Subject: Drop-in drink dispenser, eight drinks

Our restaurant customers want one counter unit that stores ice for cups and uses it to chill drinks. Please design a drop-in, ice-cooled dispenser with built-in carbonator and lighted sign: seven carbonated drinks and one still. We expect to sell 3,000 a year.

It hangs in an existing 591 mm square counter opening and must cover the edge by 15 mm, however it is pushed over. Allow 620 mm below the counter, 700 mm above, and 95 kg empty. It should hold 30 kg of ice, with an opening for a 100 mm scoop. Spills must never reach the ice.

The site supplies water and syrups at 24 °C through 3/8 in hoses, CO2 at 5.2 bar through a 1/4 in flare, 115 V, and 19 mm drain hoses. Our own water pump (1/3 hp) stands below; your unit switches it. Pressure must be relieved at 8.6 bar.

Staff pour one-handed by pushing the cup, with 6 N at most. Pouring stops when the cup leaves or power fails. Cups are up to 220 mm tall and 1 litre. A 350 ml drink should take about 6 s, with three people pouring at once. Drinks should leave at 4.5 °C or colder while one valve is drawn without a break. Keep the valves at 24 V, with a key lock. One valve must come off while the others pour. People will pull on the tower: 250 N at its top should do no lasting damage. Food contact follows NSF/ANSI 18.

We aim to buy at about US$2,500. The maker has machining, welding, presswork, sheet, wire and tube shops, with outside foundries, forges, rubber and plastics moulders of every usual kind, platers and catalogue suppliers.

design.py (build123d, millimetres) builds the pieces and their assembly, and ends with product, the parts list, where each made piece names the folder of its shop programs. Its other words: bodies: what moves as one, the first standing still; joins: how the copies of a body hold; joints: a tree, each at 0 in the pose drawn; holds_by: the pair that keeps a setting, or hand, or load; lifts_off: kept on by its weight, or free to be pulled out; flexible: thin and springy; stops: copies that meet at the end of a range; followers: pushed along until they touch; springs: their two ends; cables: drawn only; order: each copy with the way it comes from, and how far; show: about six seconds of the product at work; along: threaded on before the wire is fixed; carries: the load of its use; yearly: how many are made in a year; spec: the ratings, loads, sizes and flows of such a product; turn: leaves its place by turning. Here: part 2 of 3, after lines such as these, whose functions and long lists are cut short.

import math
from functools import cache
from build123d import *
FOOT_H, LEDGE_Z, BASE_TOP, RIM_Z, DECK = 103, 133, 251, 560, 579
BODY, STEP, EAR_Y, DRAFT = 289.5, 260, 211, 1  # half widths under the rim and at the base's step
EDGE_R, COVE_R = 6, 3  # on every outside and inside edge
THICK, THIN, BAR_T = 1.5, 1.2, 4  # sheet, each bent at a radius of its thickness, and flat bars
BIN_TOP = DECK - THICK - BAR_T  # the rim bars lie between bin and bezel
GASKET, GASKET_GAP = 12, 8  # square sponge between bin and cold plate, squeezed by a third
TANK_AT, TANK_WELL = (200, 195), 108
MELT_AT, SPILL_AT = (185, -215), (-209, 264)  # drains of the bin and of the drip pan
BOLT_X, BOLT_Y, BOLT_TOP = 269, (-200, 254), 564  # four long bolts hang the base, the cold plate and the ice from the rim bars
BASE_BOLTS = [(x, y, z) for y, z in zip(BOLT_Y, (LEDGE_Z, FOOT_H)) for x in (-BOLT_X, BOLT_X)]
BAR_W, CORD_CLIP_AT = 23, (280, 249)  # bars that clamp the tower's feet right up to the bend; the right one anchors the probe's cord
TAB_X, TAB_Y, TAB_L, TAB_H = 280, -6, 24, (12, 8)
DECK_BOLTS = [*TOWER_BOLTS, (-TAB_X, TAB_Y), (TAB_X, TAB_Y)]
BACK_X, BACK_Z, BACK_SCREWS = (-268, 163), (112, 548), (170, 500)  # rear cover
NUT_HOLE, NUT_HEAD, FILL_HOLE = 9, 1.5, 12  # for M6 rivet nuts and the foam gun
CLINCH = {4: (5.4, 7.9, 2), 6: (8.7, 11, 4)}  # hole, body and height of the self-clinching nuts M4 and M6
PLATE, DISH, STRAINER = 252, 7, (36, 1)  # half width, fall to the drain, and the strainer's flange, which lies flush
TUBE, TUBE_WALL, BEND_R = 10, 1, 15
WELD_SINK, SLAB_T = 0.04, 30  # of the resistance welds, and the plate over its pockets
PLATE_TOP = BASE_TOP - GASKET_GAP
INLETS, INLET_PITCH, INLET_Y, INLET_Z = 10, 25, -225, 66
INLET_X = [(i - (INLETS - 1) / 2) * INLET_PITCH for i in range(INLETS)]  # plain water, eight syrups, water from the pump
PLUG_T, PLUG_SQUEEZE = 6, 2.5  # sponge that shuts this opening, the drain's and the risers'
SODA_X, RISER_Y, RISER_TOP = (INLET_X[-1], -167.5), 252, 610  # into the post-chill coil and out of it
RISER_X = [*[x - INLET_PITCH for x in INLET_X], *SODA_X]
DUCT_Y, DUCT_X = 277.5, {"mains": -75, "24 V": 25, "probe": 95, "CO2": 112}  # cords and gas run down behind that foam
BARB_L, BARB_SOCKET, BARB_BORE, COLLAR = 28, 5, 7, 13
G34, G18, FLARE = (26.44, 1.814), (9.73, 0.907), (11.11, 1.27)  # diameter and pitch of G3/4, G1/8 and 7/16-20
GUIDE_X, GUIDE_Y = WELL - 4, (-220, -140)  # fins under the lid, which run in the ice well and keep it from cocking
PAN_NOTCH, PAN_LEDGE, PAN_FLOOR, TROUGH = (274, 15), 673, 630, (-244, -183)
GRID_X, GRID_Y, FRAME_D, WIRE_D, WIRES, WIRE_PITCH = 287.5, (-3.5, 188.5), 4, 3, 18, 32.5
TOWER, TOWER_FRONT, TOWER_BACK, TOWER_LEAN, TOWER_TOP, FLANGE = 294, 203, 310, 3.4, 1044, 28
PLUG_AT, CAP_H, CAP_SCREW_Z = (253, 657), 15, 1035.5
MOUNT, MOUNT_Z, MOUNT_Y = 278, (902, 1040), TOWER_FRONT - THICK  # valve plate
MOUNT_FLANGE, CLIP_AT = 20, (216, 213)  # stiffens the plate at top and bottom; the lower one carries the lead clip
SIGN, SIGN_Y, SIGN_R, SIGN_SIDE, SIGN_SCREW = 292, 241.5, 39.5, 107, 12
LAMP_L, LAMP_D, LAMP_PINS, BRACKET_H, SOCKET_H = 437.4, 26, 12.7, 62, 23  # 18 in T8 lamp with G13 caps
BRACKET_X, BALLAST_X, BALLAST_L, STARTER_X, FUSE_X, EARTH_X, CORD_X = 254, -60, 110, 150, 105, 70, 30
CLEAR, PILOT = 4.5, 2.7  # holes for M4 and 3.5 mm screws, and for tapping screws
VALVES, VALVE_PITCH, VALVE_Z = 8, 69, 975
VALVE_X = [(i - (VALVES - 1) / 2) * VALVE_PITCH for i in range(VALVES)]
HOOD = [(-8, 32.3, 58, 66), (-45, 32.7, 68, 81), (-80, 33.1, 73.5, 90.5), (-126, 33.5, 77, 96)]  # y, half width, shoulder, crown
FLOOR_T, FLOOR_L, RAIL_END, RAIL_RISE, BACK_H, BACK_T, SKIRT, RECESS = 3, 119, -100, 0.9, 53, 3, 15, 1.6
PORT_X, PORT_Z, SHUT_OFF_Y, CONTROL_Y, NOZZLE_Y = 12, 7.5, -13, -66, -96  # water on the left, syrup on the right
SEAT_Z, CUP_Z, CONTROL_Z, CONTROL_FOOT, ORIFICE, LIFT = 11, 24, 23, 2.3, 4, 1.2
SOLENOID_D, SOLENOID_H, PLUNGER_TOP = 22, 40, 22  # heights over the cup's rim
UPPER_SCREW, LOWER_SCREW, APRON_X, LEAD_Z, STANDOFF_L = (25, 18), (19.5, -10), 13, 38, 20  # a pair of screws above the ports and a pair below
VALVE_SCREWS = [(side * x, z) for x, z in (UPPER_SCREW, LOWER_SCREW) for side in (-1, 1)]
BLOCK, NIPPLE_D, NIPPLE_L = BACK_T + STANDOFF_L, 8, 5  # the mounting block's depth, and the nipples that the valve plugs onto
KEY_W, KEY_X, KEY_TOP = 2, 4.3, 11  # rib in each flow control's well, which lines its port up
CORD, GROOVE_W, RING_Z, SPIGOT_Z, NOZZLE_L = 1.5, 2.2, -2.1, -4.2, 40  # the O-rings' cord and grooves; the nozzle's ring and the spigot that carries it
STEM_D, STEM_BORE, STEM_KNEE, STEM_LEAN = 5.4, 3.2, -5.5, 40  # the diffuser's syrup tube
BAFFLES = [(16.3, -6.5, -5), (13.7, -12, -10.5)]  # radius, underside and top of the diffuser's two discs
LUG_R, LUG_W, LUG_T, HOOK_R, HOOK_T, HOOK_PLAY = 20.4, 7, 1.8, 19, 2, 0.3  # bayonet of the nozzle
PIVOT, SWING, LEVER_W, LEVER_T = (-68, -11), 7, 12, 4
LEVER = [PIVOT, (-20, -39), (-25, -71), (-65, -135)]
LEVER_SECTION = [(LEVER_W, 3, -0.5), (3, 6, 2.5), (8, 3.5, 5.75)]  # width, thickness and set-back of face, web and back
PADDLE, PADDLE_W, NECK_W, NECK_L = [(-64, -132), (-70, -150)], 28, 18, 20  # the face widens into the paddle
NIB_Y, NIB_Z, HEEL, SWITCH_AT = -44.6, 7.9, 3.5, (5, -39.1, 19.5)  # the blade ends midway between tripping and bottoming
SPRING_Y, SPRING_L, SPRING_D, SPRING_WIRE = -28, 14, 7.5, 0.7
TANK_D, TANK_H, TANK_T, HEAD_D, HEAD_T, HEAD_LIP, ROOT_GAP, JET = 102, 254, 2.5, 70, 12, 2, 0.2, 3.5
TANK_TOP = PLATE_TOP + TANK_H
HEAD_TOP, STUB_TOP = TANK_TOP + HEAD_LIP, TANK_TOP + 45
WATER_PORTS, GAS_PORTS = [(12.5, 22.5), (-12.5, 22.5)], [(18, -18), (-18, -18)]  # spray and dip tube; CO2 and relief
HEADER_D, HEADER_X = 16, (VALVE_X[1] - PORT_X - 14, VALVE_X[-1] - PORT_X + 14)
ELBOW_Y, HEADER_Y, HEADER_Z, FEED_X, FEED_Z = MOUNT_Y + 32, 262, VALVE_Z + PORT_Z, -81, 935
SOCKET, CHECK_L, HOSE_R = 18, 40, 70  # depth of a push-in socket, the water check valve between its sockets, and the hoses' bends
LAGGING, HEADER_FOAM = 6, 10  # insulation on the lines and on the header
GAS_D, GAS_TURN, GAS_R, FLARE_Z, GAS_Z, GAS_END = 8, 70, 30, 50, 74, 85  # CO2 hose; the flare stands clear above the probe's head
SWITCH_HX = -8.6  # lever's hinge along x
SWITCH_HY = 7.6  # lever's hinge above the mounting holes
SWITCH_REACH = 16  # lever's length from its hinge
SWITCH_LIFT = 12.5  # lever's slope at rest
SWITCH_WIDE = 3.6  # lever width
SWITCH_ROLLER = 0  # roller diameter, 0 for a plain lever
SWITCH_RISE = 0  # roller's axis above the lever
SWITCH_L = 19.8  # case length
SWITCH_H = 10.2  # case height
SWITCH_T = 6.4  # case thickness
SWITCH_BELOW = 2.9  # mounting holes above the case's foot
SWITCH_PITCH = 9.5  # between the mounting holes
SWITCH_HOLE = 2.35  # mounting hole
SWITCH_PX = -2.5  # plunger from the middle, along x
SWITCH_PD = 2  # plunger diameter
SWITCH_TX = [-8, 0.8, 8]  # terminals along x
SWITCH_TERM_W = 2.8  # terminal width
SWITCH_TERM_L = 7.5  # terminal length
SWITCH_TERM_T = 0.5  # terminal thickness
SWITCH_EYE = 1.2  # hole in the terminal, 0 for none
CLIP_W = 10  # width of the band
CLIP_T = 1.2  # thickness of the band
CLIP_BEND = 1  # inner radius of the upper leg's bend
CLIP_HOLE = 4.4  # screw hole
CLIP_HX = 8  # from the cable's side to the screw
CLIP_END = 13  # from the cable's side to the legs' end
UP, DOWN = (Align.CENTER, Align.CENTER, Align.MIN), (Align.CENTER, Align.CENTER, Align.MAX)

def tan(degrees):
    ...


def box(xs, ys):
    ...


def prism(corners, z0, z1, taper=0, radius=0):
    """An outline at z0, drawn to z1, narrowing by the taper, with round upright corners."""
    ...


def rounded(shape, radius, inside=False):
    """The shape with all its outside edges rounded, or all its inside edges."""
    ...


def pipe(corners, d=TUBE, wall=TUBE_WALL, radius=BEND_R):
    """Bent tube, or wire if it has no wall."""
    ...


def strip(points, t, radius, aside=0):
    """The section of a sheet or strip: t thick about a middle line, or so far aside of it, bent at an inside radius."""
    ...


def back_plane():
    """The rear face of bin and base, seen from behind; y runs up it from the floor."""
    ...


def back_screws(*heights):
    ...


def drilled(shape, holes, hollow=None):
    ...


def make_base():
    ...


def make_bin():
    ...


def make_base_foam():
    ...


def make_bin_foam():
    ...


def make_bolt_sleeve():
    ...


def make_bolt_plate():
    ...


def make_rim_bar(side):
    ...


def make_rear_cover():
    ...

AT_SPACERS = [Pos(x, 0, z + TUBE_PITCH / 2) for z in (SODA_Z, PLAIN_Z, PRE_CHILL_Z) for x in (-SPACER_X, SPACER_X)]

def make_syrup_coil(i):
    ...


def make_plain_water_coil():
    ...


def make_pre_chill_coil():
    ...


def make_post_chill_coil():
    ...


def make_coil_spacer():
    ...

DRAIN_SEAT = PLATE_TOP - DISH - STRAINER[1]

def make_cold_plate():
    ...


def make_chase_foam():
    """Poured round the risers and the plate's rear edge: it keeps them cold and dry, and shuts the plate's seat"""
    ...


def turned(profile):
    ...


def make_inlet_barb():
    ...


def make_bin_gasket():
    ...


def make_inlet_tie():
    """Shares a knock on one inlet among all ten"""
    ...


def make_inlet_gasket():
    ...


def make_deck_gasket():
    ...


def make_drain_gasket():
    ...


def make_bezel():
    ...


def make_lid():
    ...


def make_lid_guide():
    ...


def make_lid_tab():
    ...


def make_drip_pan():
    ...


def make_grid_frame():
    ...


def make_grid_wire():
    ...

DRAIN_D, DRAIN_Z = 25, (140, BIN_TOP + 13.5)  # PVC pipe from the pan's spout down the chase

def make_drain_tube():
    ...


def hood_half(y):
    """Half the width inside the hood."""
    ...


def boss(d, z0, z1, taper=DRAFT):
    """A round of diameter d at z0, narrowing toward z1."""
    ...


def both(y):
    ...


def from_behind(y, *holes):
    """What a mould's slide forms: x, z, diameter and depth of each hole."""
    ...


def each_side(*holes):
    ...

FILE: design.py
def pipes(r, y0, y1):
    """Water and syrup, along the floor."""
    with BuildPart() as pair:
        with BuildSketch(Plane.XZ.offset(-y0)):
            with Locations((-PORT_X, PORT_Z), (PORT_X, PORT_Z)):
                Circle(r)
                Polygon((-r - 0.1, 1 - PORT_Z), (r + 0.1, 1 - PORT_Z), (r, 0), (-r, 0), align=None)
        extrude(amount=y0 - y1)
    return pair.part

def wells(y):
    """For two cartridges, each right across its pipe's bore."""
    return [Pos(x, y) * boss(11, CONTROL_Z, CONTROL_FOOT, 0.5) for x in (-PORT_X, PORT_X)]


def skirt(side, ys):
    return prism(box(sorted((side * 26.5, side * 29.1)), ys), 0, -SKIRT, DRAFT)


BACK_ROOT, APRON_ROOT = (BACK_T + abs(z) * tan(0.5) for _, z in (UPPER_SCREW, LOWER_SCREW))  # the backs of block and valve are BACK_T thick at the screws
SCREW_HOLES = [(*at, CLEAR, 3.5) for at in VALVE_SCREWS]


def block_side_holes():
    return from_behind(0, *each_side((PORT_X, PORT_Z, 8.8, -SHUT_OFF_Y), (PORT_X, PORT_Z, 5.6, BLOCK + NIPPLE_L)), *SCREW_HOLES, (0, LEAD_Z, 10, 3.5))


@cache
def block_moulding():
    """Stays on the valve plate with the lines; its two shut-offs let one valve come off while the others pour."""
    back = HOOD[0][1] - 0.3
    with BuildPart() as block:
        add(prism(box((-29.1, 29.1), (-BLOCK, 0)), 0, FLOOR_T))
        for end, inner, root in ((BACK_H, back - 2.7, BACK_ROOT), (-SKIRT, back - 3.4, APRON_ROOT)):  # the back that is screwed to the valve plate
            with BuildPart(mode=Mode.PRIVATE) as wall:
                add(prism([(-back, 0), (-back, -7.8), (-inner, -7.8), (-inner, -root), (inner, -root), (inner, -7.8), (back, -7.8), (back, 0)], 0, end))
                draft([f for f in wall.faces().filter_by(Axis.Z, reverse=True) if f.center().Y < -0.1], Plane((0, 0, 0), z_dir=(0, 0, end)), 0.5)
            add(wall.part)
        add([pipes(6.8, 0, -BLOCK), skirt(-1, (-BLOCK - 1, -6)), skirt(1, (-BLOCK - 1, -6))])
        add(prism(box((-19.5, 19.5), (-BLOCK - 1, BACK_ROOT - BLOCK)), FLOOR_T, CONTROL_Z, 0.5))  # the face that the valve is drawn against
        split(bisect_by=Plane.XZ.offset(BLOCK), keep=Keep.BOTTOM)
        with both(SHUT_OFF_Y):
            add(boss(16.6, FLOOR_T, CONTROL_Z, 0.5))
        with Locations(*[Pos(x, -BLOCK, PORT_Z) * Rot(X=90) for x in (-PORT_X, PORT_X)]):
            add(turned([(0, 0), (NIPPLE_D / 2, 0), (NIPPLE_D / 2 - 0.05, NIPPLE_L - 1), (NIPPLE_D / 2 - 0.5, NIPPLE_L), (0, NIPPLE_L)]))
        with both(-BLOCK):
            add(prism(box((-6.2, 6.2), (-1, 3.2)), 0, 2), mode=Mode.SUBTRACT)  # evens the wall under the nipple
        add([*wells(SHUT_OFF_Y), *block_side_holes()], mode=Mode.SUBTRACT)
    return block.part


BLOCK_THREADS = [(Pos(x, y, z) * turn, *thread) for x in (-PORT_X, PORT_X) for y, z, turn, *thread in ((SHUT_OFF_Y, CONTROL_Z, Rot(), 12, 1, 6.5), (0, PORT_Z, Rot(X=-90), *G18, 7.5))]


def make_mounting_block():
    return drilled(block_moulding(), [(place, d, depth) for place, d, _, depth in BLOCK_THREADS])


def valve_side_holes():
    """Two inlets with the seats of their O-rings, and four screw holes."""
    return from_behind(-BLOCK, *each_side((PORT_X, PORT_Z, NIPPLE_D + 0.3, -NOZZLE_Y - BLOCK - 5.5), (PORT_X, PORT_Z, NIPPLE_D + 1.6 * CORD, GROOVE_W)), *SCREW_HOLES)


def valve_wells():
    """The chambers round the two seats, and the keyed bores of the two flow controls."""
    with BuildPart() as chambers:
        with both(NOZZLE_Y):
            add(boss(15, CUP_Z, FLOOR_T, 0.5))
            add(turned([(0, FLOOR_T), (3.7, FLOOR_T), (3.5, SEAT_Z - 2), (ORIFICE / 2 + 0.5, SEAT_Z), (0, SEAT_Z)]), mode=Mode.SUBTRACT)
        add(wells(CONTROL_Y))
        with both(CONTROL_Y):
            add(prism(box((KEY_X, 7), (-KEY_W / 2, KEY_W / 2)), CONTROL_FOOT, KEY_TOP, 0.5), mode=Mode.SUBTRACT)
    return chambers.part


def hook_windows():
    """The mould reaches through the floor here, to form the upper faces of the nozzle's hooks."""
    window = prism(box((-LUG_W / 2 - 0.1, LUG_W / 2), (HOOK_R, LUG_R + HOOK_PLAY)), FLOOR_T, -LUG_T - HOOK_PLAY)
    return [Pos(0, NOZZLE_Y) * Rot(Z=turn) * window for turn in (0, 180)]


@cache
def valve_moulding():
    edge, groove = lambda y: hood_half(y) - 0.2, (RING_Z + GROOVE_W / 2, RING_Z - GROOVE_W / 2)
    with BuildPart() as body:
        add(prism([(-edge(-BLOCK), -BLOCK), (-edge(-FLOOR_L), -FLOOR_L), (edge(-FLOOR_L), -FLOOR_L), (edge(-BLOCK), -BLOCK)], 0, FLOOR_T))
        add(prism(box((-28.6, 28.6), (-BLOCK - BACK_ROOT, 1 - BLOCK)), 0, CONTROL_Z + 1, 0.5))  # the back that is screwed to the block
        for side in (-1, 1):
            with BuildSketch(Plane.YZ, mode=Mode.PRIVATE) as sweep_up:
                Polygon((0, 0), (-85, 0), (-66, -7.5), (-45, -12), (-32, -SKIRT), (0, -SKIRT), align=None)
            add(skirt(side, (-85, 1 - BLOCK)) & extrude(Plane.YZ * sweep_up.sketch_local, 40, both=True, mode=Mode.PRIVATE))
            add(prism(box(sorted((side * APRON_X, side * 28)), (-BLOCK - APRON_ROOT, 1 - BLOCK)), 0, -SKIRT, 0.5))  # apron for the lower screw
            add(prism(box(sorted((side * 26, side * 30.5)), (RAIL_END - 3, RAIL_END - 0.2)), FLOOR_T, FLOOR_T + 3, DRAFT))  # keeps the hood from sliding forward
            add(prism(box(sorted((side * 26, side * 30.5)), (RAIL_END - 1, RAIL_END + 2)), FLOOR_T, FLOOR_T + RAIL_RISE))  # carries the rail's thin end
        split(bisect_by=Plane.XZ.offset(BLOCK))
        add(pipes(6.3, -BLOCK, NOZZLE_Y))
        with both(NOZZLE_Y):
            add(boss(21.4, FLOOR_T, CUP_Z, 0.5))
        with both(CONTROL_Y):
            add(boss(16.6, FLOOR_T, CONTROL_Z, 0.5))
        x, y, z = SWITCH_AT
        with Locations((0, y - SWITCH_PITCH / 2), (0, y + SWITCH_PITCH / 2)):
            add(prism(box((x - 0.1, x + 7.2), (-2.3, 2.3)), FLOOR_T, z + 2.5, 0.5))  # carry the switch
        for side in (-1, 1):
            add(prism(box((side * PORT_X - 6.2, side * PORT_X + 6.2), (CONTROL_Y + 9, -BLOCK - 6)), 0, RECESS), mode=Mode.SUBTRACT)  # evens the wall under the pipe
            add(prism(box(sorted((side * (LEVER_W / 2 + 0.3), side * (LEVER_W / 2 + 3.2))), (PIVOT[0] - 5, PIVOT[0] + 5)), RECESS, PIVOT[1] - 4, 0.5))  # lug
        with Locations((0, NOZZLE_Y)):
            add(turned([(14.2, 0), (16.5, 0), (16.5, groove[0]), (15.9, groove[0]), (15.65, groove[0] - 0.5), (15.65, groove[1] + 0.2), (15.88, groove[1] - 0.2), (15.7, SPIGOT_Z), (14.3, SPIGOT_Z)]))  # its bead keeps the nozzle's O-ring on
            add(Pos(PORT_X, 0) * boss(STEM_D + 3, 0, SPIGOT_Z) & boss(30, 0, SPIGOT_Z))  # socket of the diffuser's stem
            with PolarLocations(0, 2):
                add(prism(box((-LUG_W / 2 - HOOK_T, LUG_W / 2), (HOOK_R, LUG_R + HOOK_PLAY + HOOK_T)), 0, -LUG_T - HOOK_PLAY - HOOK_T, 0.5))  # shut at one end, which stops the nozzle
        with Locations((0, SPRING_Y)):
            add(boss(5.2, 0, -4.3, 5))  # holds the spring and stops the lever
        add(prism(box((-4.3, 4.3), (NIB_Y - 6.6, NIB_Y + LEVER_T / 2 + 0.4)), 0, FLOOR_T), mode=Mode.SUBTRACT)  # slot for the lever's nib
        add([valve_wells(), *valve_side_holes(), *hook_windows(), Pos(PORT_X, NOZZLE_Y) * boss(STEM_D, SPIGOT_Z, 1)], mode=Mode.SUBTRACT)
        with both(NOZZLE_Y):
            add(boss(ORIFICE + 0.2, 0, SEAT_Z, 0.5), mode=Mode.SUBTRACT)
    return body.part


VALVE_THREADS = [(Pos(x, y, z), *thread) for x in (-PORT_X, PORT_X) for y, z, *thread in ((NOZZLE_Y, CUP_Z, 16, 1, 7.5), (CONTROL_Y, CONTROL_Z, 12, 1, 6.5))]
VALVE_HOLES = [(Pos(-LEVER_W / 2 - 3.4, *PIVOT) * Rot(Y=-90), 2.95, LEVER_W + 8),
               *[(Pos(SWITCH_AT[0], SWITCH_AT[1] + y, SWITCH_AT[2]) * Rot(Y=-90), 1.7, 9) for y in (-SWITCH_PITCH / 2, SWITCH_PITCH / 2)]]


def make_valve_body():
    return drilled(valve_moulding(), [*VALVE_HOLES, *[(place, d, depth) for place, d, _, depth in VALVE_THREADS]])


def lever_band(width, t, aside):
    """Half of the face, the web or the back of the lever's I-section."""
    section = strip(LEVER, t, 12 - t / 2, aside)
    with BuildPart() as band:
        with BuildSketch(Plane.YZ):
            add(section)
        extrude(amount=width / 2, dir=(1, 0, 0))
        draft([f for f in band.faces() if abs(f.normal_at().X) < 0.001], Plane.YZ, DRAFT)
    return band.part


def make_lever():
    seat, front, rear = -SPRING_L, NIB_Y - LEVER_T / 2, NIB_Y + LEVER_T / 2
    nib = [(front, -18), (rear, -18), (rear, FLOOR_T), (rear + 0.4 + HEEL, FLOOR_T), (rear + 0.4 + HEEL, FLOOR_T + HEEL), (rear, FLOOR_T + HEEL), (rear, NIB_Z), (front, NIB_Z)]
    neck = [(LEVER_W / 2 - 1, PADDLE[0][1] + NECK_L), (NECK_W / 2, PADDLE[0][1] - 5), (LEVER_W / 2 - 1, PADDLE[0][1] - 5)]
    with BuildPart() as lever:
        add([lever_band(*band) for band in LEVER_SECTION])
        add(lever_band(NECK_W, *LEVER_SECTION[0][1:]) & Plane.XZ * prism(neck, 0, -LEVER[-1][0] + 10))
        for width, corners in ((7.6, nib),  # presses the switch; its heel rests on the valve's floor
                               (7.4, box((NIB_Y, SPRING_Y + 5), (seat - 3.5, seat))),  # seat of the spring
                               (2.8, [(NIB_Y, seat - 1), (NIB_Y, -20), (SPRING_Y + 4, -32), (SPRING_Y + 4, seat - 1)]),  # gusset under it
                               (PADDLE_W, [(y + t, z) for (y, z), t in zip(PADDLE + PADDLE[::-1], (2, 1.5, -2, -2))])):
            add(Plane.YZ * prism(corners, 0, width / 2, DRAFT / 2))
        with Locations(Pos(0, *PIVOT) * Rot(Y=90)):
            add(boss(9, 0, LEVER_W / 2))
        mirror(about=Plane.YZ)
        with Locations((0, SPRING_Y, -SPRING_L)):
            add(boss(5.3, -0.5, 4.6, 5))
        with Locations(Pos(0, *PIVOT) * Rot(Y=90)):
            Hole(1.6)
    return lever.part


NOZZLE_BORE = [(9.3, -NOZZLE_L), (14.6, -10.4), (16.8, -7), (16.87, -1), (17.4, 0)]  # its mouth leads the O-ring in


def make_nozzle():
    with BuildPart() as nozzle:
        add(turned([(18.7, 0), (18.55, -7), (16.3, -10.5), (11.1, -NOZZLE_L), *NOZZLE_BORE]))
        grip = turned([(15.9, -9.5), (17.4, -6.5), (18.4, -6.5), (16, -28), (13.8, -36), (11, -38.5), (10.4, -38.5)])
        with PolarLocations(0, 4, 45):
            add(grip & prism(box((5, 25), (-1.1, 1.1)), 0, -NOZZLE_L, 0.7))
        ramp = Plane.XZ * prism([(-LUG_W / 2, 0), (-LUG_W / 2, 0.8 - LUG_T), (-1, -LUG_T), (LUG_W / 2, -LUG_T), (LUG_W / 2, 0)], 0, -LUG_R - 1)
        with PolarLocations(0, 2):
            add(turned(box((18, LUG_R), (-LUG_T, 0))) & ramp)  # turns up onto the body's hook, as far as its stop
    return rounded(nozzle.part, 0.5, inside=True)

STEM_L = PORT_X / math.sin(math.radians(STEM_LEAN))
AT_STEM = Pos(PORT_X, 0, STEM_KNEE) * Rot(Y=180 + STEM_LEAN)  # z runs from the knee down to the nozzle's axis
STEM_HOLE = (AT_STEM * Pos(0, 0, STEM_L), STEM_BORE, STEM_L + 0.6)


def stem_pin():
    return Pos(PORT_X, 0) * boss(STEM_BORE + 0.1, 0.5, STEM_KNEE - 0.5, 0.5)

def diffuser_moulding():
    """Two discs let the soda down round their rims onto the nozzle's wall; the syrup passes them in its own tube, and meets it below.
    The stem's taper plugs into the valve and pulls out by hand; the webs stand on the nozzle's shoulder"""
    (_, top, _), (_, _, bottom) = BAFFLES
    webs = turned([(0, top + 1), (16.7, top + 1), (16.7, -7), (14.55, -10.35), (13, bottom - 0.5), (0, bottom - 0.5)])
    with BuildPart() as diffuser:
        for r, *zs in BAFFLES:
            add(Plane.XZ * prism(box((-20, 20), zs), 0, 17, 0.5) & Cylinder(r, NOZZLE_L, mode=Mode.PRIVATE))
        for xs, depth in (((-20, 20), 0.75), ((-0.9, 0.9), 20)):
            add(Plane.XZ * prism(box(xs, (-20, 0)), 0, depth, 0.5) & webs)
        mirror(about=Plane.XZ)
        with Locations((PORT_X, 0)):
            add(boss(STEM_D + 0.15, STEM_KNEE - 0.5, 0.5))
        with Locations(AT_STEM):
            Cylinder(STEM_D / 2 - 0.1, STEM_L, align=UP)
        add(stem_pin(), mode=Mode.SUBTRACT)
    return diffuser.part


def make_diffuser():
    return drilled(diffuser_moulding(), [STEM_HOLE])


def make_lever_spring():
    return pipe([(0, 0, 0), (0, 0, SPRING_L)], SPRING_D, SPRING_WIRE)


# ---------------------------------------------------------------- carbonator and lines
def cup(corner, inset=0):
    """Half the tank as a solid, standing on its closed end."""
    with BuildPart() as solid:
        with Locations((0, 0, inset)):
            Cylinder(TANK_D / 2 - inset, (TANK_H - ROOT_GAP) / 2 - inset, align=UP)
        fillet(solid.edges().sort_by(Axis.Z)[0], corner - inset)
    return solid.part


TANK_CORNERS = 34, 12


def make_tank_bottom():
    return drilled(cup(TANK_CORNERS[0]), [], cup(TANK_CORNERS[0], TANK_T))


def make_tank_top():
    return drilled(cup(TANK_CORNERS[1]), [(Pos(0, 0, 5), HEAD_D + 0.2, 5)], cup(TANK_CORNERS[1], TANK_T))


def make_tank_head():
    with BuildPart() as head:
        Cylinder(HEAD_D / 2, HEAD_T, align=DOWN)
        Cylinder(HEAD_D / 2 + 3, HEAD_LIP, align=DOWN)
        Hole(10)  # M20 x 1.5 for the probe
        with Locations(*WATER_PORTS):
            Hole(TUBE / 2 + 0.05)
        with Locations(*GAS_PORTS):
            Hole(G18[0] / 2)
    return head.part


TANK_RING = HEAD_D + 8, TANK_WELL + 7, 10


def make_tank_insulation():
    return make_washer(*TANK_RING)


def tank_line(port, start, riser, top):
    x, y = TANK_AT[0] + port[0], TANK_AT[1] + port[1]
    return [(x, y, start), (x, y, top), (riser, RISER_Y, top), (riser, RISER_Y, RISER_TOP + 2)]


LINES = {"spray": [(0, 0, TANK_TOP - 30), (0, 0, STUB_TOP)], "dip": [(0, 0, PLATE_TOP + 14), (0, 0, STUB_TOP)],
         "inlet": tank_line(WATER_PORTS[0], STUB_TOP + CHECK_L, RISER_X[INLETS - 1], 695), "outlet": tank_line(WATER_PORTS[1], STUB_TOP + 2, SODA_X[0], 670),
         "stub": [(0, MOUNT_Y + 6, 0), (0, HEADER_Y - 5.5, 0)], "feed": [(0, 0, FEED_Z), (0, 0, HEADER_Z - 5.5)]}
STUB_X = [x - PORT_X for x in VALVE_X[1:]]
HEADER_HOLES = [*[Pos(x, -HEADER_D / 2, 0) * Rot(X=90) for x in STUB_X], Pos(FEED_X, 0, -HEADER_D / 2) * Rot(X=180)]


def make_spray_tube():
    return pipe(LINES["spray"])


def make_spray_jet():
    return turned(box((JET / 2, TUBE / 2 - TUBE_WALL - 0.05), (0, THICK)))


def make_dip_tube():
    return pipe(LINES["dip"])


def make_tank_inlet_line():
    return pipe(LINES["inlet"])


def make_tank_outlet_line():
    return pipe(LINES["outlet"])


def make_manifold_stub():
    return pipe(LINES["stub"])


def make_manifold_feed():
    return pipe(LINES["feed"])


def make_manifold_header():
    return drilled(pipe([(x, 0, 0) for x in HEADER_X], HEADER_D), [(place, TUBE + 0.1, HEADER_D / 2) for place in HEADER_HOLES])


def make_manifold_plug():
    return turned(box((0, HEADER_D / 2 - TUBE_WALL - 0.05), (0, THICK)))


def manifold(on_header=0, on_branches=0, short=0):
    """Header, stubs and feed taken as solid, with so much round them, and the branches so much shorter."""
    with BuildPart() as solid:
        add(pipe([(HEADER_X[0] - on_header, 0, 0), (HEADER_X[1] + on_header, 0, 0)], HEADER_D + 2 * on_header, 0))
        for x, y, z in [*[(x, MOUNT_Y + 6 + short - HEADER_Y, 0) for x in STUB_X], (FEED_X, 0, FEED_Z + short - HEADER_Z)]:
            add(pipe([(x, 0, 0), (x, y, z)], TUBE + 2 * on_branches, 0))
    return solid.part


def make_manifold_foam():
    return manifold(HEADER_FOAM, LAGGING, SOCKET + 0.5) - manifold()


# ---------------------------------------------------------------- bought parts
def cross_head(d, profile, height):
    with BuildPart() as screw:
        add(turned([*profile, (0, height)]))
        with Locations((0, 0, 0.4 * d)), PolarLocations(0, 2, 0, 180):
            Box(d, d / 4, d, align=UP, mode=Mode.SUBTRACT)
    return screw.part


def make_tapping_screw(d, length):
    return cross_head(d, [(0, -length), (0.1 * d, -length), (d / 2, 0.8 * d - length), (d / 2, 0), (0.95 * d, 0), (0.95 * d, 0.45 * d), (0.62 * d, 0.83 * d)], 0.83 * d)


def make_pan_screw():
    return cross_head(4, [(0, -8), (2, -8), (2, 0), (4, 0), (4, 1.4), (2.45, 3.1)], 3.1)


def hexagon(across, z0, z1, bore=0):
    with BuildPart() as body:
        with BuildSketch(Plane.XY.offset(z0)):
            RegularPolygon(across / 2, 6, major_radius=False)
            if bore:
                Circle(bore / 2, mode=Mode.SUBTRACT)
        extrude(amount=z1 - z0)
    return body.part


def make_hexagon_bolt(d, length, across, head):
    return turned(box((0, d / 2), (-length, 0))) + hexagon(across, 0, head)


def make_nut():
    return hexagon(7, 0, 3.2, 4)


def make_washer(bore, d, t):
    return turned(box((bore / 2, d / 2), (0, t)))


def make_button_screw(length):
    with BuildPart() as screw:
        add(turned([(0, -length), (3, -length), (3, 0), (5.25, 0), (5.25, 0.6), (4.3, 2.1), (2.4, 3.3), (0, 3.3)]))
        with BuildSketch(Plane.XY.offset(1.2)):
            RegularPolygon(2, 6, major_radius=False)
        extrude(amount=3, mode=Mode.SUBTRACT)
    return screw.part


def make_socket_screw():
    return turned([(0, -10), (2, -10), (2, 0), (3.5, 0), (3.5, 4), (0, 4)]) - hexagon(3, 2, 4)


def make_standoff():
    return turned(box((0, 2), (-8, 0))) + hexagon(7, 0, STANDOFF_L) - turned(box((0, 2), (STANDOFF_L - 10, STANDOFF_L)))


def make_clinch_nut(d):
    hole, body, height = CLINCH[d]
    return turned([(d / 2, -0.9), (hole / 2, -0.9), (hole / 2, 0), (body / 2, 0), (body / 2, height), (d / 2, height)])


def make_rod(foot):
    return turned(box((0, 3), (foot - BAR_T - BOLT_TOP, 0)))


def make_sleeve_nut():
    return turned([(0, 0), (6, 0), (6, -0.2), (4, -2.2), (4, -25), (3, -25), (3, -6), (0, -6)]) - hexagon(4, -4, 0)


def make_rivet_nut():
    return turned([(3.6, NUT_HEAD), (6.5, NUT_HEAD), (6.5, 0), (NUT_HOLE / 2, 0), (NUT_HOLE / 2, -16.5), (3, -16.5), (3, -10), (3.6, -10)])


def make_bin_drain():
    """Its barbs stand below the base, where the hose can be clamped."""
    (flange, t), neck = STRAINER, FOOT_H + 1 - DRAIN_SEAT
    barbs = [(9.5, neck), (10.3, neck), (9.3, neck - 8), (10.3, neck - 8), (9.3, neck - 16), (7.5, neck - 16)]
    with BuildPart() as drain:
        add(turned([(0, t), (flange / 2, t), (flange / 2, 0), (G34[0] / 2, 0), (G34[0] / 2, -26), (9.5, -30), *barbs, (7.5, -29), (11, -24), (11, 0), (0, 0)]))
        with PolarLocations(7, 6):
            Hole(2.5, 2)
    return drain.part


def make_drain_funnel():
    return turned([(12.55, 0), (23, 0), (23, 3), (16, 3), (16, 14), (23, 22), (23, 27), (20.5, 27), (20.5, 23), (11, 15), (11, 13.5), (12.55, 13.5)])


def make_drain_tail():
    return turned([(12.55, 16), (16, 16), (16, -3), (9.5, -6), (9.5, -12), (10.3, -12), (9.3, -22), (10.3, -22), (9.3, -32), (7.5, -32), (7.5, -3), (10.5, 0), (12.55, 0)])


GRIP = TUBE / 2 - 0.02  # the collet and O-ring of a push-in fitting


def push_in(between, r):
    """Two sockets back to back."""
    stop, end = between / 2, between / 2 + SOCKET
    half = [(4, stop), (GRIP, stop), (GRIP, end), (7, end), (7, end - 2), (r, end - 2), (r, stop + 4), (r - 1.5, stop + 2)]
    return turned([*half, *[(u, -z) for u, z in half[::-1]]])


def make_union():
    return push_in(2, 9)


def make_water_check_valve():
    return push_in(CHECK_L, 10)


def make_push_fitting():
    return turned([(3, -6), (G18[0] / 2, -6), (G18[0] / 2, 0), (8.5, 0), (8.5, 22), (7, 22), (7, 24), (GRIP, 24), (GRIP, 6), (3, 6)])


def make_push_elbow():
    knee = ELBOW_Y - MOUNT_Y
    with BuildPart() as elbow:
        add(turned([(0, -6), (G18[0] / 2, -6), (G18[0] / 2, 0), (8.5, 0), (8.5, 6), (6, 6), (6, knee + 5), (0, knee + 5)]))
        with Locations(Pos(0, 0, knee) * Rot(X=-90)):
            add(turned([(0, -6.5), (6.5, -6.5), (6.5, 6), (8.5, 8), (8.5, 24), (7, 24), (7, 26), (0, 26)]))
            add(turned([(0, -3.5), (3.5, -3.5), (3.5, 8), (GRIP, 8), (GRIP, 26), (0, 26)]), mode=Mode.SUBTRACT)
        with Locations((0, 0, knee)):
            Cylinder(3, knee + 6, align=DOWN, mode=Mode.SUBTRACT)
    return elbow.part


HOSE_X = [VALVE_X[0] - PORT_X, *[x + PORT_X for x in VALVE_X]]


def hose_line(i):
    rise = [(RISER_X[i], RISER_Y, RISER_TOP + 2), (RISER_X[i], RISER_Y, 660), (RISER_X[i], RISER_Y - 10, 730)]
    return [*rise, (HOSE_X[i], ELBOW_Y, 915), (HOSE_X[i], ELBOW_Y, HEADER_Z - 8)]


# its S takes up the difference in height between the cold plate and the valves
SODA_HOSE = [(SODA_X[-1], RISER_Y, RISER_TOP + 2), (SODA_X[-1], RISER_Y, 660), (SODA_X[-1], 275, 730), (FEED_X, 272, 850), (FEED_X, HEADER_Y, 890), (FEED_X, HEADER_Y, FEED_Z - 2)]


def make_hose(line):
    return pipe(line, TUBE, 1.5, HOSE_R)


def make_lagging(line, radius=HOSE_R):
    """A foam sleeve from fitting to fitting."""
    first, last = (Vector(end) + (Vector(near) - Vector(end)).normalized() * (SOCKET + 0.5) for end, near in (line[:2], line[:-3:-1]))
    return pipe([first, *line[1:-1], last], TUBE + 2 * LAGGING, LAGGING, radius)


AT_GAS_ELBOW = Pos(*TANK_AT) * Pos(*GAS_PORTS[0], HEAD_TOP) * Rot(Z=GAS_TURN)
GAS_GRIP = GAS_D / 2 - 0.02


def make_gas_hose():
    rise = [(AT_GAS_ELBOW * Pos(x, 0, z)).position for x, z in ((8, GAS_Z), (25 + GAS_R, GAS_Z), (25 + GAS_R, 645 - HEAD_TOP))]
    return pipe([*rise, *[(DUCT_X["CO2"], DUCT_Y, z) for z in (645, GAS_END)]], GAS_D, 1.5, GAS_R)


def make_gas_elbow():
    seat = FLARE_Z + 10
    with BuildPart() as elbow:
        add([hexagon(16, FLARE_Z + 1, seat + 5), turned(box((0, 5.5), (seat, GAS_Z + 5)))])
        with Locations(Pos(0, 0, GAS_Z) * Rot(Y=90)):
            add(turned([(0, 0), (5, 0), (5, 6), (7.5, 8), (7.5, 22), (6, 22), (6, 24), (0, 24)]))
            add(turned([(0, -2), (2.5, -2), (2.5, 8), (GAS_GRIP, 8), (GAS_GRIP, 24), (0, 24)]), mode=Mode.SUBTRACT)
        add(turned([(0, FLARE_Z), (FLARE[0] / 2, FLARE_Z), (FLARE[0] / 2, seat), (3, seat + 2.5), (2, seat + 2.5), (2, GAS_Z), (0, GAS_Z)]), mode=Mode.SUBTRACT)
    return elbow.part


def make_gas_inlet():
    """1/4 in male flare, 7/16-20, for the site's CO2 hose."""
    return turned([(GAS_GRIP, 0), (GAS_GRIP, 16), (6, 16), (6, 14), (7.5, 14), (7.5, 0), (FLARE[0] / 2, 0), (FLARE[0] / 2, -18), (3, -20.5), (2, -20.5), (2, 0)]) + hexagon(16, -8, 0, 4)


def make_solenoid():
    with BuildPart() as coil_:
        add(turned([(4.6, -6), (8, -6), (8, 0), (10, 0), (10, 1), (8, 1), (8, 5), (SOLENOID_D / 2, 5), (SOLENOID_D / 2, SOLENOID_H), (0, SOLENOID_H), (0, PLUNGER_TOP + LIFT), (4.6, PLUNGER_TOP + LIFT)]))
        add(hexagon(17, 1, 5, 9.2))
        with Locations((0, -4, SOLENOID_H), (0, 4, SOLENOID_H)):
            Box(4.8, 0.8, 6, align=UP)
    return coil_.part


def make_solenoid_plunger():
    return turned(box((0, 4.5), (SEAT_Z - CUP_Z, PLUNGER_TOP)))


def cartridge_sleeve():
    """Its jacket fills the well, so that all the liquid goes through the port."""
    foot = CONTROL_FOOT + 0.3 - CONTROL_Z
    with BuildPart() as sleeve:
        add(turned([(0, foot), (5.32, foot), (5.45, -5), (0, -5)]))
        with Locations(Pos(0, 0, PORT_Z - CONTROL_Z) * Rot(X=90)):
            Hole(2.6)
    return sleeve.part


def make_gland(bore):
    return turned([(bore / 2, -5), (6, -5), (6, 0), (7.5, 0), (7.5, 1), (bore / 2, 1)]) + hexagon(13, 1, 5, bore)


def make_flow_control():
    """The keyway lines its port up; its gland turns on it, and is drawn in one with it"""
    with BuildPart() as control:
        add([cartridge_sleeve(), make_gland(6), turned(box((0, 4), (-5, 9)))])
        with Locations((0, 0, 9)):
            Box(10, 1.2, 3, mode=Mode.SUBTRACT)
        add(prism(box((KEY_X - 0.1, 6), (-KEY_W / 2 - 0.1, KEY_W / 2 + 0.1)), -CONTROL_Z, KEY_TOP + 0.5 - CONTROL_Z), mode=Mode.SUBTRACT)
    return control.part


def make_shut_off_spindle():
    """The wing lies along the port: open as drawn, shut when it is turned across."""
    with BuildPart() as spindle:
        add([cartridge_sleeve(), turned(box((0, 3), (-5, 7)))])
        add(prism(box((-1.5, 1.5), (-7, 7)), 6, 14, 0, 1))
    return spindle.part


def make_switch_case():
    top = SWITCH_H - SWITCH_BELOW
    with BuildPart() as case:
        with Locations((0, top - SWITCH_H / 2, SWITCH_T / 2)):
            Box(SWITCH_L, SWITCH_H, SWITCH_T)
        chamfer(case.edges().filter_by(Axis.Z), 0.4)
        with Locations((-SWITCH_PITCH / 2, 0, SWITCH_T / 2), (SWITCH_PITCH / 2, 0, SWITCH_T / 2)):
            Cylinder(SWITCH_HOLE / 2, SWITCH_T, mode=Mode.SUBTRACT)
        with Locations((SWITCH_PX, top - 1.4, SWITCH_T / 2)):
            Box(SWITCH_PD + 0.9, 2.8, SWITCH_PD + 0.1, mode=Mode.SUBTRACT)  # the plunger's guide
        with Locations((SWITCH_HX, SWITCH_HY, SWITCH_T / 2)):
            Cylinder(0.65, SWITCH_WIDE + 0.2, mode=Mode.SUBTRACT)  # groove for the lever's hinge
        with BuildSketch(Plane.XY.offset(SWITCH_T - 1.2)):
            with Locations((0, top - SWITCH_H / 2)):
                Rectangle(SWITCH_L, SWITCH_H)
                Rectangle(SWITCH_L - 0.4, SWITCH_H - 0.4, mode=Mode.SUBTRACT)
        extrude(amount=0.15, mode=Mode.SUBTRACT)  # joint of case and cover
    return case.part


def make_switch_lever():
    under = (SWITCH_PX - SWITCH_HX) * math.tan(math.radians(SWITCH_LIFT)) + SWITCH_HY  # the lever's height over the plunger
    foot = SWITCH_H - SWITCH_BELOW - 1
    with BuildPart() as lever:
        with Locations(Location((SWITCH_HX, SWITCH_HY, SWITCH_T / 2), (0, 0, SWITCH_LIFT))):
            Cylinder(0.6, SWITCH_WIDE)  # rolled end, the hinge
            with Locations((SWITCH_REACH / 2, 0, 0)):
                Box(SWITCH_REACH, 0.3, SWITCH_WIDE)
            if SWITCH_ROLLER:
                with Locations((SWITCH_REACH, SWITCH_RISE / 2 + 0.3, SWITCH_WIDE / 2 - 0.15), (SWITCH_REACH, SWITCH_RISE / 2 + 0.3, 0.15 - SWITCH_WIDE / 2)):
                    Box(2, SWITCH_RISE + 0.9, 0.3)  # ears
                with Locations((SWITCH_REACH, SWITCH_RISE, 0)):
                    Cylinder(SWITCH_ROLLER / 2, SWITCH_WIDE - 0.6)
                    Cylinder(0.6, SWITCH_WIDE + 0.4)
        with Locations(Location((SWITCH_PX, (under - 0.1 + foot) / 2, SWITCH_T / 2), (90, 0, 0))):
            Cylinder(SWITCH_PD / 2, under - 0.1 - foot)  # the plunger, which follows the lever
    return lever.part


def make_switch_terminals():
    with BuildPart() as tabs:
        with Locations(*[(x, -SWITCH_BELOW - SWITCH_TERM_L / 2, SWITCH_T / 2) for x in SWITCH_TX]):
            Box(SWITCH_TERM_T, SWITCH_TERM_L, SWITCH_TERM_W)
        if SWITCH_EYE:
            with Locations(*[Location((x, -SWITCH_BELOW - SWITCH_TERM_L + 2.2, SWITCH_T / 2), (0, 90, 0)) for x in SWITCH_TX]):
                Cylinder(SWITCH_EYE / 2, 2, mode=Mode.SUBTRACT)
    return tabs.part


def make_lever_pin():
    return turned([(0, 0), (1.2, 0), (1.5, 0.3), (1.5, 19.7), (1.2, 20), (0, 20)])


def make_o_ring(bore):
    return Torus((bore + CORD) / 2, CORD / 2)


def make_probe():
    return turned([(0, -170), (2, -170), (2, -150), (8.5, -150), (8.5, -70), (2, -70), (2, -HEAD_T), (10, -HEAD_T), (10, 0), (14, 0), (14, 2), (11, 2), (11, 14), (15, 14), (15, 48), (0, 48)]) + hexagon(24, 2, 12)


def gas_valve(profile):
    return turned([(2, -7), (G18[0] / 2, -7), (G18[0] / 2, 0), *profile]) + hexagon(15, 0, 8, 4)


def make_check_valve():
    return gas_valve([(6.5, 0), (6.5, FLARE_Z), (FLARE[0] / 2, FLARE_Z), (FLARE[0] / 2, FLARE_Z + 10), (3, FLARE_Z + 12.5), (2, FLARE_Z + 12.5)])  # 1/4 in male flare, 7/16-20


def make_relief_valve():
    return gas_valve([(6.5, 0), (6.5, 32), (3, 35), (3, 44), (0, 44), (0, 8), (2, 8)])


def make_hole_plug():
    with BuildPart() as plug:
        add(turned([(0, 1.5), (11.5, 1.2), (12, 0), (9.95, 0), (9.95, -THIN), (10.4, -THIN - 0.6), (9.45, -8.7), (8.75, -8.7), (8.75, 0), (0, 0)]))
        with Locations((0, 0, -0.8)), PolarLocations(10, 6):
            Box(6, 2, 9, align=DOWN, mode=Mode.SUBTRACT)
    return plug.part


def make_key_switch():
    barrel = turned([(0, -12), (7, -12), (7, -17), (9.5, -17), (9.5, 0), (12, 0), (11, 3), (5.05, 3), (5.05, -10), (0, -10)])
    return barrel - [prism(box((-10, 10), ys), 0, -17) for ys in ((-10, -8), (8, 10))]


def make_key_contacts():
    with BuildPart() as block:
        add(turned(box((0, 7), (-26, -12))))
        with Locations((0, -4, -26), (0, 4, -26)):
            Box(4.8, 0.8, 7, align=DOWN)
    return block.part


def make_key():
    with BuildPart() as key:
        add(turned(box((0, 5), (-10, 3))))
        with Locations((0, 0, 3)):
            Box(2, 8, 8, align=UP)
        with Locations(Pos(0, 0, 17) * Rot(Y=90)):
            Cylinder(10, 2)
    return key.part


def make_key_nut():
    return hexagon(24, -3, 0, 19)

def make_clip_band(d):
    end = d / 2 + CLIP_END
    r, b = d / 2 + CLIP_T / 2, CLIP_BEND + CLIP_T / 2  # to the middle of the band: the loop, the upper leg's bend
    zl, zu = r + CLIP_T / 2, 1.5 * CLIP_T + 0.2
    fall = math.asin((zl - zu - b) / (r + b))
    xb = (r + b) * math.cos(fall)
    deg = math.degrees(fall)
    with BuildPart() as band:
        with BuildLine(Plane.XZ) as path:
            Line((end, CLIP_T / 2), (0, CLIP_T / 2))
            CenterArc((0, zl), r, -90, -270 - deg)
            CenterArc((xb, zu + b), b, 180 - deg, 90 + deg)
            Line((xb, zu), (end, zu))
        with BuildSketch(Plane(origin=(end, 0, CLIP_T / 2), x_dir=(0, 1, 0), z_dir=(-1, 0, 0))):
            Rectangle(CLIP_W, CLIP_T)
        sweep(path=path.line)
        with Locations((d / 2 + CLIP_HX, 0)):
            Cylinder(CLIP_HOLE / 2, 10, mode=Mode.SUBTRACT)
        fillet(band.edges().filter_by(Axis.Z).group_by(Axis.X)[-1], 0.4 * CLIP_W)  # the legs' rounded ends
    return band.part


def make_fuse_block():
    with BuildPart() as block:
        Box(26, 14, 16, align=UP)
        add(prism(box((0, 25), (-7, 7)), 0, 2))
        with Locations((19, 0)):
            Hole(CLEAR / 2)
    return block.part


def make_lamp():
    with BuildPart() as lamp:
        Cylinder(LAMP_D / 2, LAMP_L, rotation=(0, 90, 0))
        with Locations((0, 0, -LAMP_PINS / 2), (0, 0, LAMP_PINS / 2)):
            Cylinder(1.2, LAMP_L + 14, rotation=(0, 90, 0))
    return lamp.part


def make_lamp_socket():
    with BuildPart() as socket:
        with BuildSketch(Plane.YZ):
            Polygon(*box((-13, 13), (0, SOCKET_H)), align=None)
            with Locations((0, SOCKET_H)):
                Circle(13)
        extrude(amount=10)
        add(prism(box((-16, 0), (-13, 13)), 0, 3))
        add(prism(box((0, 7.5), (-1.2, 1.2)), SOCKET_H - LAMP_PINS / 2 - 1.2, SOCKET_H + LAMP_PINS / 2 + 1), mode=Mode.SUBTRACT)
        add(prism(box((0, 7.5), (-0.85, 0.85)), SOCKET_H, 40), mode=Mode.SUBTRACT)  # the pins snap past this neck
        with Locations((-9, 0)):
            Hole(CLEAR / 2)
    return socket.part


def make_ballast():
    with BuildPart() as ballast:
        Box(BALLAST_L + 12, 34, 1.5, align=UP)
        Box(BALLAST_L - 24, 34, 28, align=UP)
        with Locations((-BALLAST_L / 2, 0), (BALLAST_L / 2, 0)):
            Hole(CLEAR / 2)
    return ballast.part


def make_starter():
    with BuildPart() as starter:
        Box(24, 24, 12, align=UP)
        Cylinder(10.5, 46, align=UP)
        add(prism(box((0, 24), (-7, 7)), 0, 2))
        with Locations((18, 0)):
            Hole(CLEAR / 2)
    return starter.part


def make_cord_bush():
    with BuildPart() as bush:
        add(turned([(3.6, 6.6), (7.85, 6.6), (7.85, 0), (6.3, 0), (6.3, -THIN), (6.85, -THIN - 0.1), (5.45, -9.9), (3.6, -9.9)]))
        for side in (-1, 1):
            add(prism(box((-10, 10), sorted((side * 5.65, side * 10))), 0, -10), mode=Mode.SUBTRACT)
    return bush.part


def make_earth_tag():
    with BuildPart() as tag:
        add(turned(box((2.15, 4), (0, 0.8))))
        add(prism(box((-8, -3), (-1.5, 1.5)), 0, 0.8))
        add(prism(box((-16, -7), (-2, 2)), 0, 4))
    return tag.part


def make_plug():
    with BuildPart() as plug:
        add(prism(box((-16, 16), (-12, 12)), 0, 20, 0, 4))
        with Locations((-16, -6.35, 13), (-16, 6.35, 13)):
            Box(16, 1.5, 6.3, align=(Align.MAX, Align.CENTER, Align.CENTER))
        with Locations(Pos(-16, 0, 4) * Rot(Y=-90)):
            Cylinder(2.4, 20, align=UP)
    return plug.part


def make_transformer():
    with BuildPart() as case:
        add(prism(box((-40, 15), (-35, 35)), 0, 55, 0, 5))
        with Locations((-12, -6.35, 55), (-12, 6.35, 55)):
            Box(6.3, 1.5, 16, align=UP)
    return case.part


def make_connector():
    return prism(box((-15, 15), (-11, 11)), 0, 12, 0, 2)


# ---------------------------------------------------------------- assembly
AT_VALVES = [Pos(x, MOUNT_Y, VALVE_Z) for x in VALVE_X]
AT_SIGN, AT_TANK, AT_HEADER = Pos(0, SIGN_Y, TOWER_TOP), Pos(*TANK_AT), Pos(0, HEADER_Y, HEADER_Z)
AT_KEY = Pos(TOWER, *PLUG_AT) * Rot(Y=90)
AT_SWITCH = Plane((SWITCH_AT[0] - SWITCH_T, *SWITCH_AT[1:]), x_dir=(0, -1, 0), z_dir=(1, 0, 0)).location
AT_CLIPS, CLIP_LEGS = [Pos(*CLIP_AT, MOUNT_Z[0] + THICK), Pos(*CORD_CLIP_AT, DECK + THIN + BAR_T)], 2 * CLIP_T + 0.2
TAG_Z = THIN + 3.2  # on the earth stud's first nut
ENDS, FORWARD, BACKWARD, OVER = [Rot(), Rot(Z=180)], Rot(X=90), Rot(X=-90), Rot(X=180)
PLUG_X = {cord: x - 50 for cord, x in DUCT_X.items()}


def on_valves(part, *places):
    return [valve * place * part for valve in AT_VALVES for place in places or [Location()]]


def ports(y, z, turn=Rot()):
    return [Pos(x, y, z) * turn for x in (-PORT_X, PORT_X)]


def valve_screws(y, turn=FORWARD):
    return [Pos(x, y, z) * turn for x, z in VALVE_SCREWS]


if __name__ == "__main__":
    screw, nut, union = make_pan_screw(), make_clinch_nut(4), make_union()
    barb, wire, stub = make_inlet_barb(), make_grid_wire(), make_manifold_stub()
    fitting, elbow = make_push_fitting(), make_push_elbow()
    assembly = Compound(children=[
        Location() * make_base(),  # Base-1
        Location() * make_bin(),  # Bin-1
        Location() * make_base_foam(),  # Base foam-1
        Location() * make_bin_foam(),  # Bin foam-1
        Location() * make_chase_foam(),  # Chase foam-1
        *[Pos(x, y) * make_bolt_sleeve() for x, y, _ in BASE_BOLTS],  # Bolt sleeve
        *[Pos(x, y, z - BAR_T) * make_bolt_plate() for x, y, z in BASE_BOLTS],  # Bolt plate
        *[Pos(x, y, BOLT_TOP) * make_rod(z) for x, y, z in BASE_BOLTS[:2]],  # Base bolt
        *[Pos(x, y, BOLT_TOP) * make_rod(z) for x, y, z in BASE_BOLTS[2:]],  # Rear bolt
        Pos(0, 0, BIN_TOP) * make_rim_bar(-1),  # Left rim bar-1
        Pos(0, 0, BIN_TOP) * make_rim_bar(1),  # Right rim bar-1
        *[Pos(*at, BIN_TOP) * OVER * make_clinch_nut(6) for at in sorted(DECK_BOLTS)],  # Bar nut
        *[Pos(x, y, BIN_TOP + BAR_T) * make_sleeve_nut() for x, y, _ in BASE_BOLTS],  # Sleeve nut
        *[at * make_rivet_nut() for at in back_screws(*BACK_SCREWS)],  # Rivet nut
        back_plane().offset(NUT_HEAD) * make_rear_cover(),  # Rear cover-1
        *[at * Pos(0, 0, NUT_HEAD + THIN) * make_button_screw(20) for at in back_screws(*BACK_SCREWS)],  # Cover screw
        Location() * make_cold_plate(),  # Cold plate-1
        Location() * make_syrup_coil(0),  # Syrup coil A-1
        Location() * make_syrup_coil(1),  # Syrup coil B-1
        Location() * make_syrup_coil(2),  # Syrup coil C-1
        Location() * make_syrup_coil(3),  # Syrup coil D-1
        Location() * make_syrup_coil(4),  # Syrup coil E-1
        Location() * make_syrup_coil(5),  # Syrup coil F-1
        Location() * make_syrup_coil(6),  # Syrup coil G-1
        Location() * make_syrup_coil(7),  # Syrup coil H-1
        Location() * make_plain_water_coil(),  # Plain water coil-1
        Location() * make_pre_chill_coil(),  # Pre-chill coil-1
        Location() * make_post_chill_coil(),  # Post-chill coil-1
        *[at * make_coil_spacer() for at in AT_SPACERS],  # Coil spacer
        *[Pos(x, INLET_Y, INLET_Z + BARB_SOCKET - BARB_L) * barb for x in INLET_X],  # Inlet barb
        Pos(0, INLET_Y, FOOT_H + EDGE_R + PLUG_T) * make_inlet_tie(),  # Inlet tie-1
        Pos(0, INLET_Y, FOOT_H + EDGE_R) * make_inlet_gasket(),  # Inlet gasket-1
        Pos(0, 0, PLATE_TOP - (GASKET - GASKET_GAP) / 2) * make_bin_gasket(),  # Bin gasket-1
        Pos(0, 0, (RIM_Z + BIN_TOP - PLUG_T) / 2) * make_deck_gasket(),  # Deck gasket-1
        Pos(*MELT_AT, DRAIN_SEAT) * make_bin_drain(),  # Bin drain-1
        Pos(*MELT_AT, FOOT_H + EDGE_R) * make_drain_gasket(),  # Drain gasket-1
        Location() * make_bezel(),  # Bezel-1
        Location() * make_lid(),  # Lid-1
        *[Pos(0, sum(GUIDE_Y) / 2) * end * make_lid_guide() for end in ENDS],  # Lid guide
        *[Pos(0, TAB_Y, DECK) * end * Pos(TAB_X, 0) * make_lid_tab() for end in ENDS[::-1]],  # Lid tab
        *[Pos(x, TAB_Y, DECK + THIN) * make_button_screw(12) for x in (-TAB_X, TAB_X)],  # Tab screw
        Location() * make_drip_pan(),  # Drip pan-1
        Pos(0, 0, PAN_LEDGE + FRAME_D / 2) * make_grid_frame(),  # Grid frame-1
        *[Pos((i - (WIRES - 1) / 2) * WIRE_PITCH, 0, PAN_LEDGE + FRAME_D + WIRE_D / 2 - WELD_SINK) * wire for i in range(WIRES)],  # Grid wire
        Pos(*SPILL_AT) * make_drain_tube(),  # Drain tube-1
        Pos(*SPILL_AT, BIN_TOP) * make_drain_funnel(),  # Drain funnel-1
        Pos(*SPILL_AT, DRAIN_Z[0]) * make_drain_tail(),  # Drain tail-1
        AT_TANK * Pos(0, 0, PLATE_TOP) * make_tank_bottom(),  # Tank bottom-1
        AT_TANK * Pos(0, 0, TANK_TOP) * OVER * make_tank_top(),  # Tank top-1
        AT_TANK * Pos(0, 0, HEAD_TOP) * make_tank_head(),  # Tank head-1
        AT_TANK * Pos(*WATER_PORTS[0]) * make_spray_tube(),  # Spray tube-1
        AT_TANK * Pos(*WATER_PORTS[0], LINES["spray"][0][2]) * make_spray_jet(),  # Spray jet-1
        AT_TANK * Pos(*WATER_PORTS[1]) * make_dip_tube(),  # Dip tube-1
        AT_TANK * Pos(0, 0, HEAD_TOP) * make_probe(),  # Level probe-1
        AT_TANK * Pos(*GAS_PORTS[0], HEAD_TOP) * make_check_valve(),  # CO2 check valve-1
        AT_GAS_ELBOW * make_gas_elbow(),  # CO2 elbow-1
        Location() * make_gas_hose(),  # CO2 hose-1
        Pos(DUCT_X["CO2"], DUCT_Y, GAS_END) * make_gas_inlet(),  # CO2 inlet-1
        AT_TANK * Pos(*GAS_PORTS[1], HEAD_TOP) * make_relief_valve(),  # Relief valve-1
        AT_TANK * Pos(0, 0, TANK_TOP) * make_tank_insulation(),  # Tank insulation-1
        AT_TANK * Pos(*WATER_PORTS[0], STUB_TOP + CHECK_L / 2) * make_water_check_valve(),  # Water check valve-1
        *[Pos(x, RISER_Y, RISER_TOP + 1) * union for x in RISER_X],  # Union
        *[at * union for at in (AT_TANK * Pos(*WATER_PORTS[1], STUB_TOP + 1), Pos(FEED_X, HEADER_Y, FEED_Z - 1))],  # Union
        Location() * make_tank_inlet_line(),  # Tank inlet line-1
        Location() * make_tank_outlet_line(),  # Tank outlet line-1
        Location() * make_hose(hose_line(0)),  # Plain water hose-1
        Location() * make_hose(hose_line(1)),  # Syrup hose A-1
        Location() * make_hose(hose_line(2)),  # Syrup hose B-1
        Location() * make_hose(hose_line(3)),  # Syrup hose C-1
        Location() * make_hose(hose_line(4)),  # Syrup hose D-1
        Location() * make_hose(hose_line(5)),  # Syrup hose E-1
        Location() * make_hose(hose_line(6)),  # Syrup hose F-1
        Location() * make_hose(hose_line(7)),  # Syrup hose G-1
        Location() * make_hose(hose_line(8)),  # Syrup hose H-1
        Location() * make_hose(SODA_HOSE),  # Soda hose-1
        Location() * make_lagging(LINES["inlet"], BEND_R),  # Tank inlet lagging-1
        Location() * make_lagging(LINES["outlet"], BEND_R),  # Tank outlet lagging-1
        Location() * make_lagging(hose_line(0)),  # Plain water lagging-1
        Location() * make_lagging(hose_line(1)),  # Syrup lagging A-1
        Location() * make_lagging(hose_line(2)),  # Syrup lagging B-1
        Location() * make_lagging(hose_line(3)),  # Syrup lagging C-1
        Location() * make_lagging(hose_line(4)),  # Syrup lagging D-1
        Location() * make_lagging(hose_line(5)),  # Syrup lagging E-1
        Location() * make_lagging(hose_line(6)),  # Syrup lagging F-1
        Location() * make_lagging(hose_line(7)),  # Syrup lagging G-1
        Location() * make_lagging(hose_line(8)),  # Syrup lagging H-1
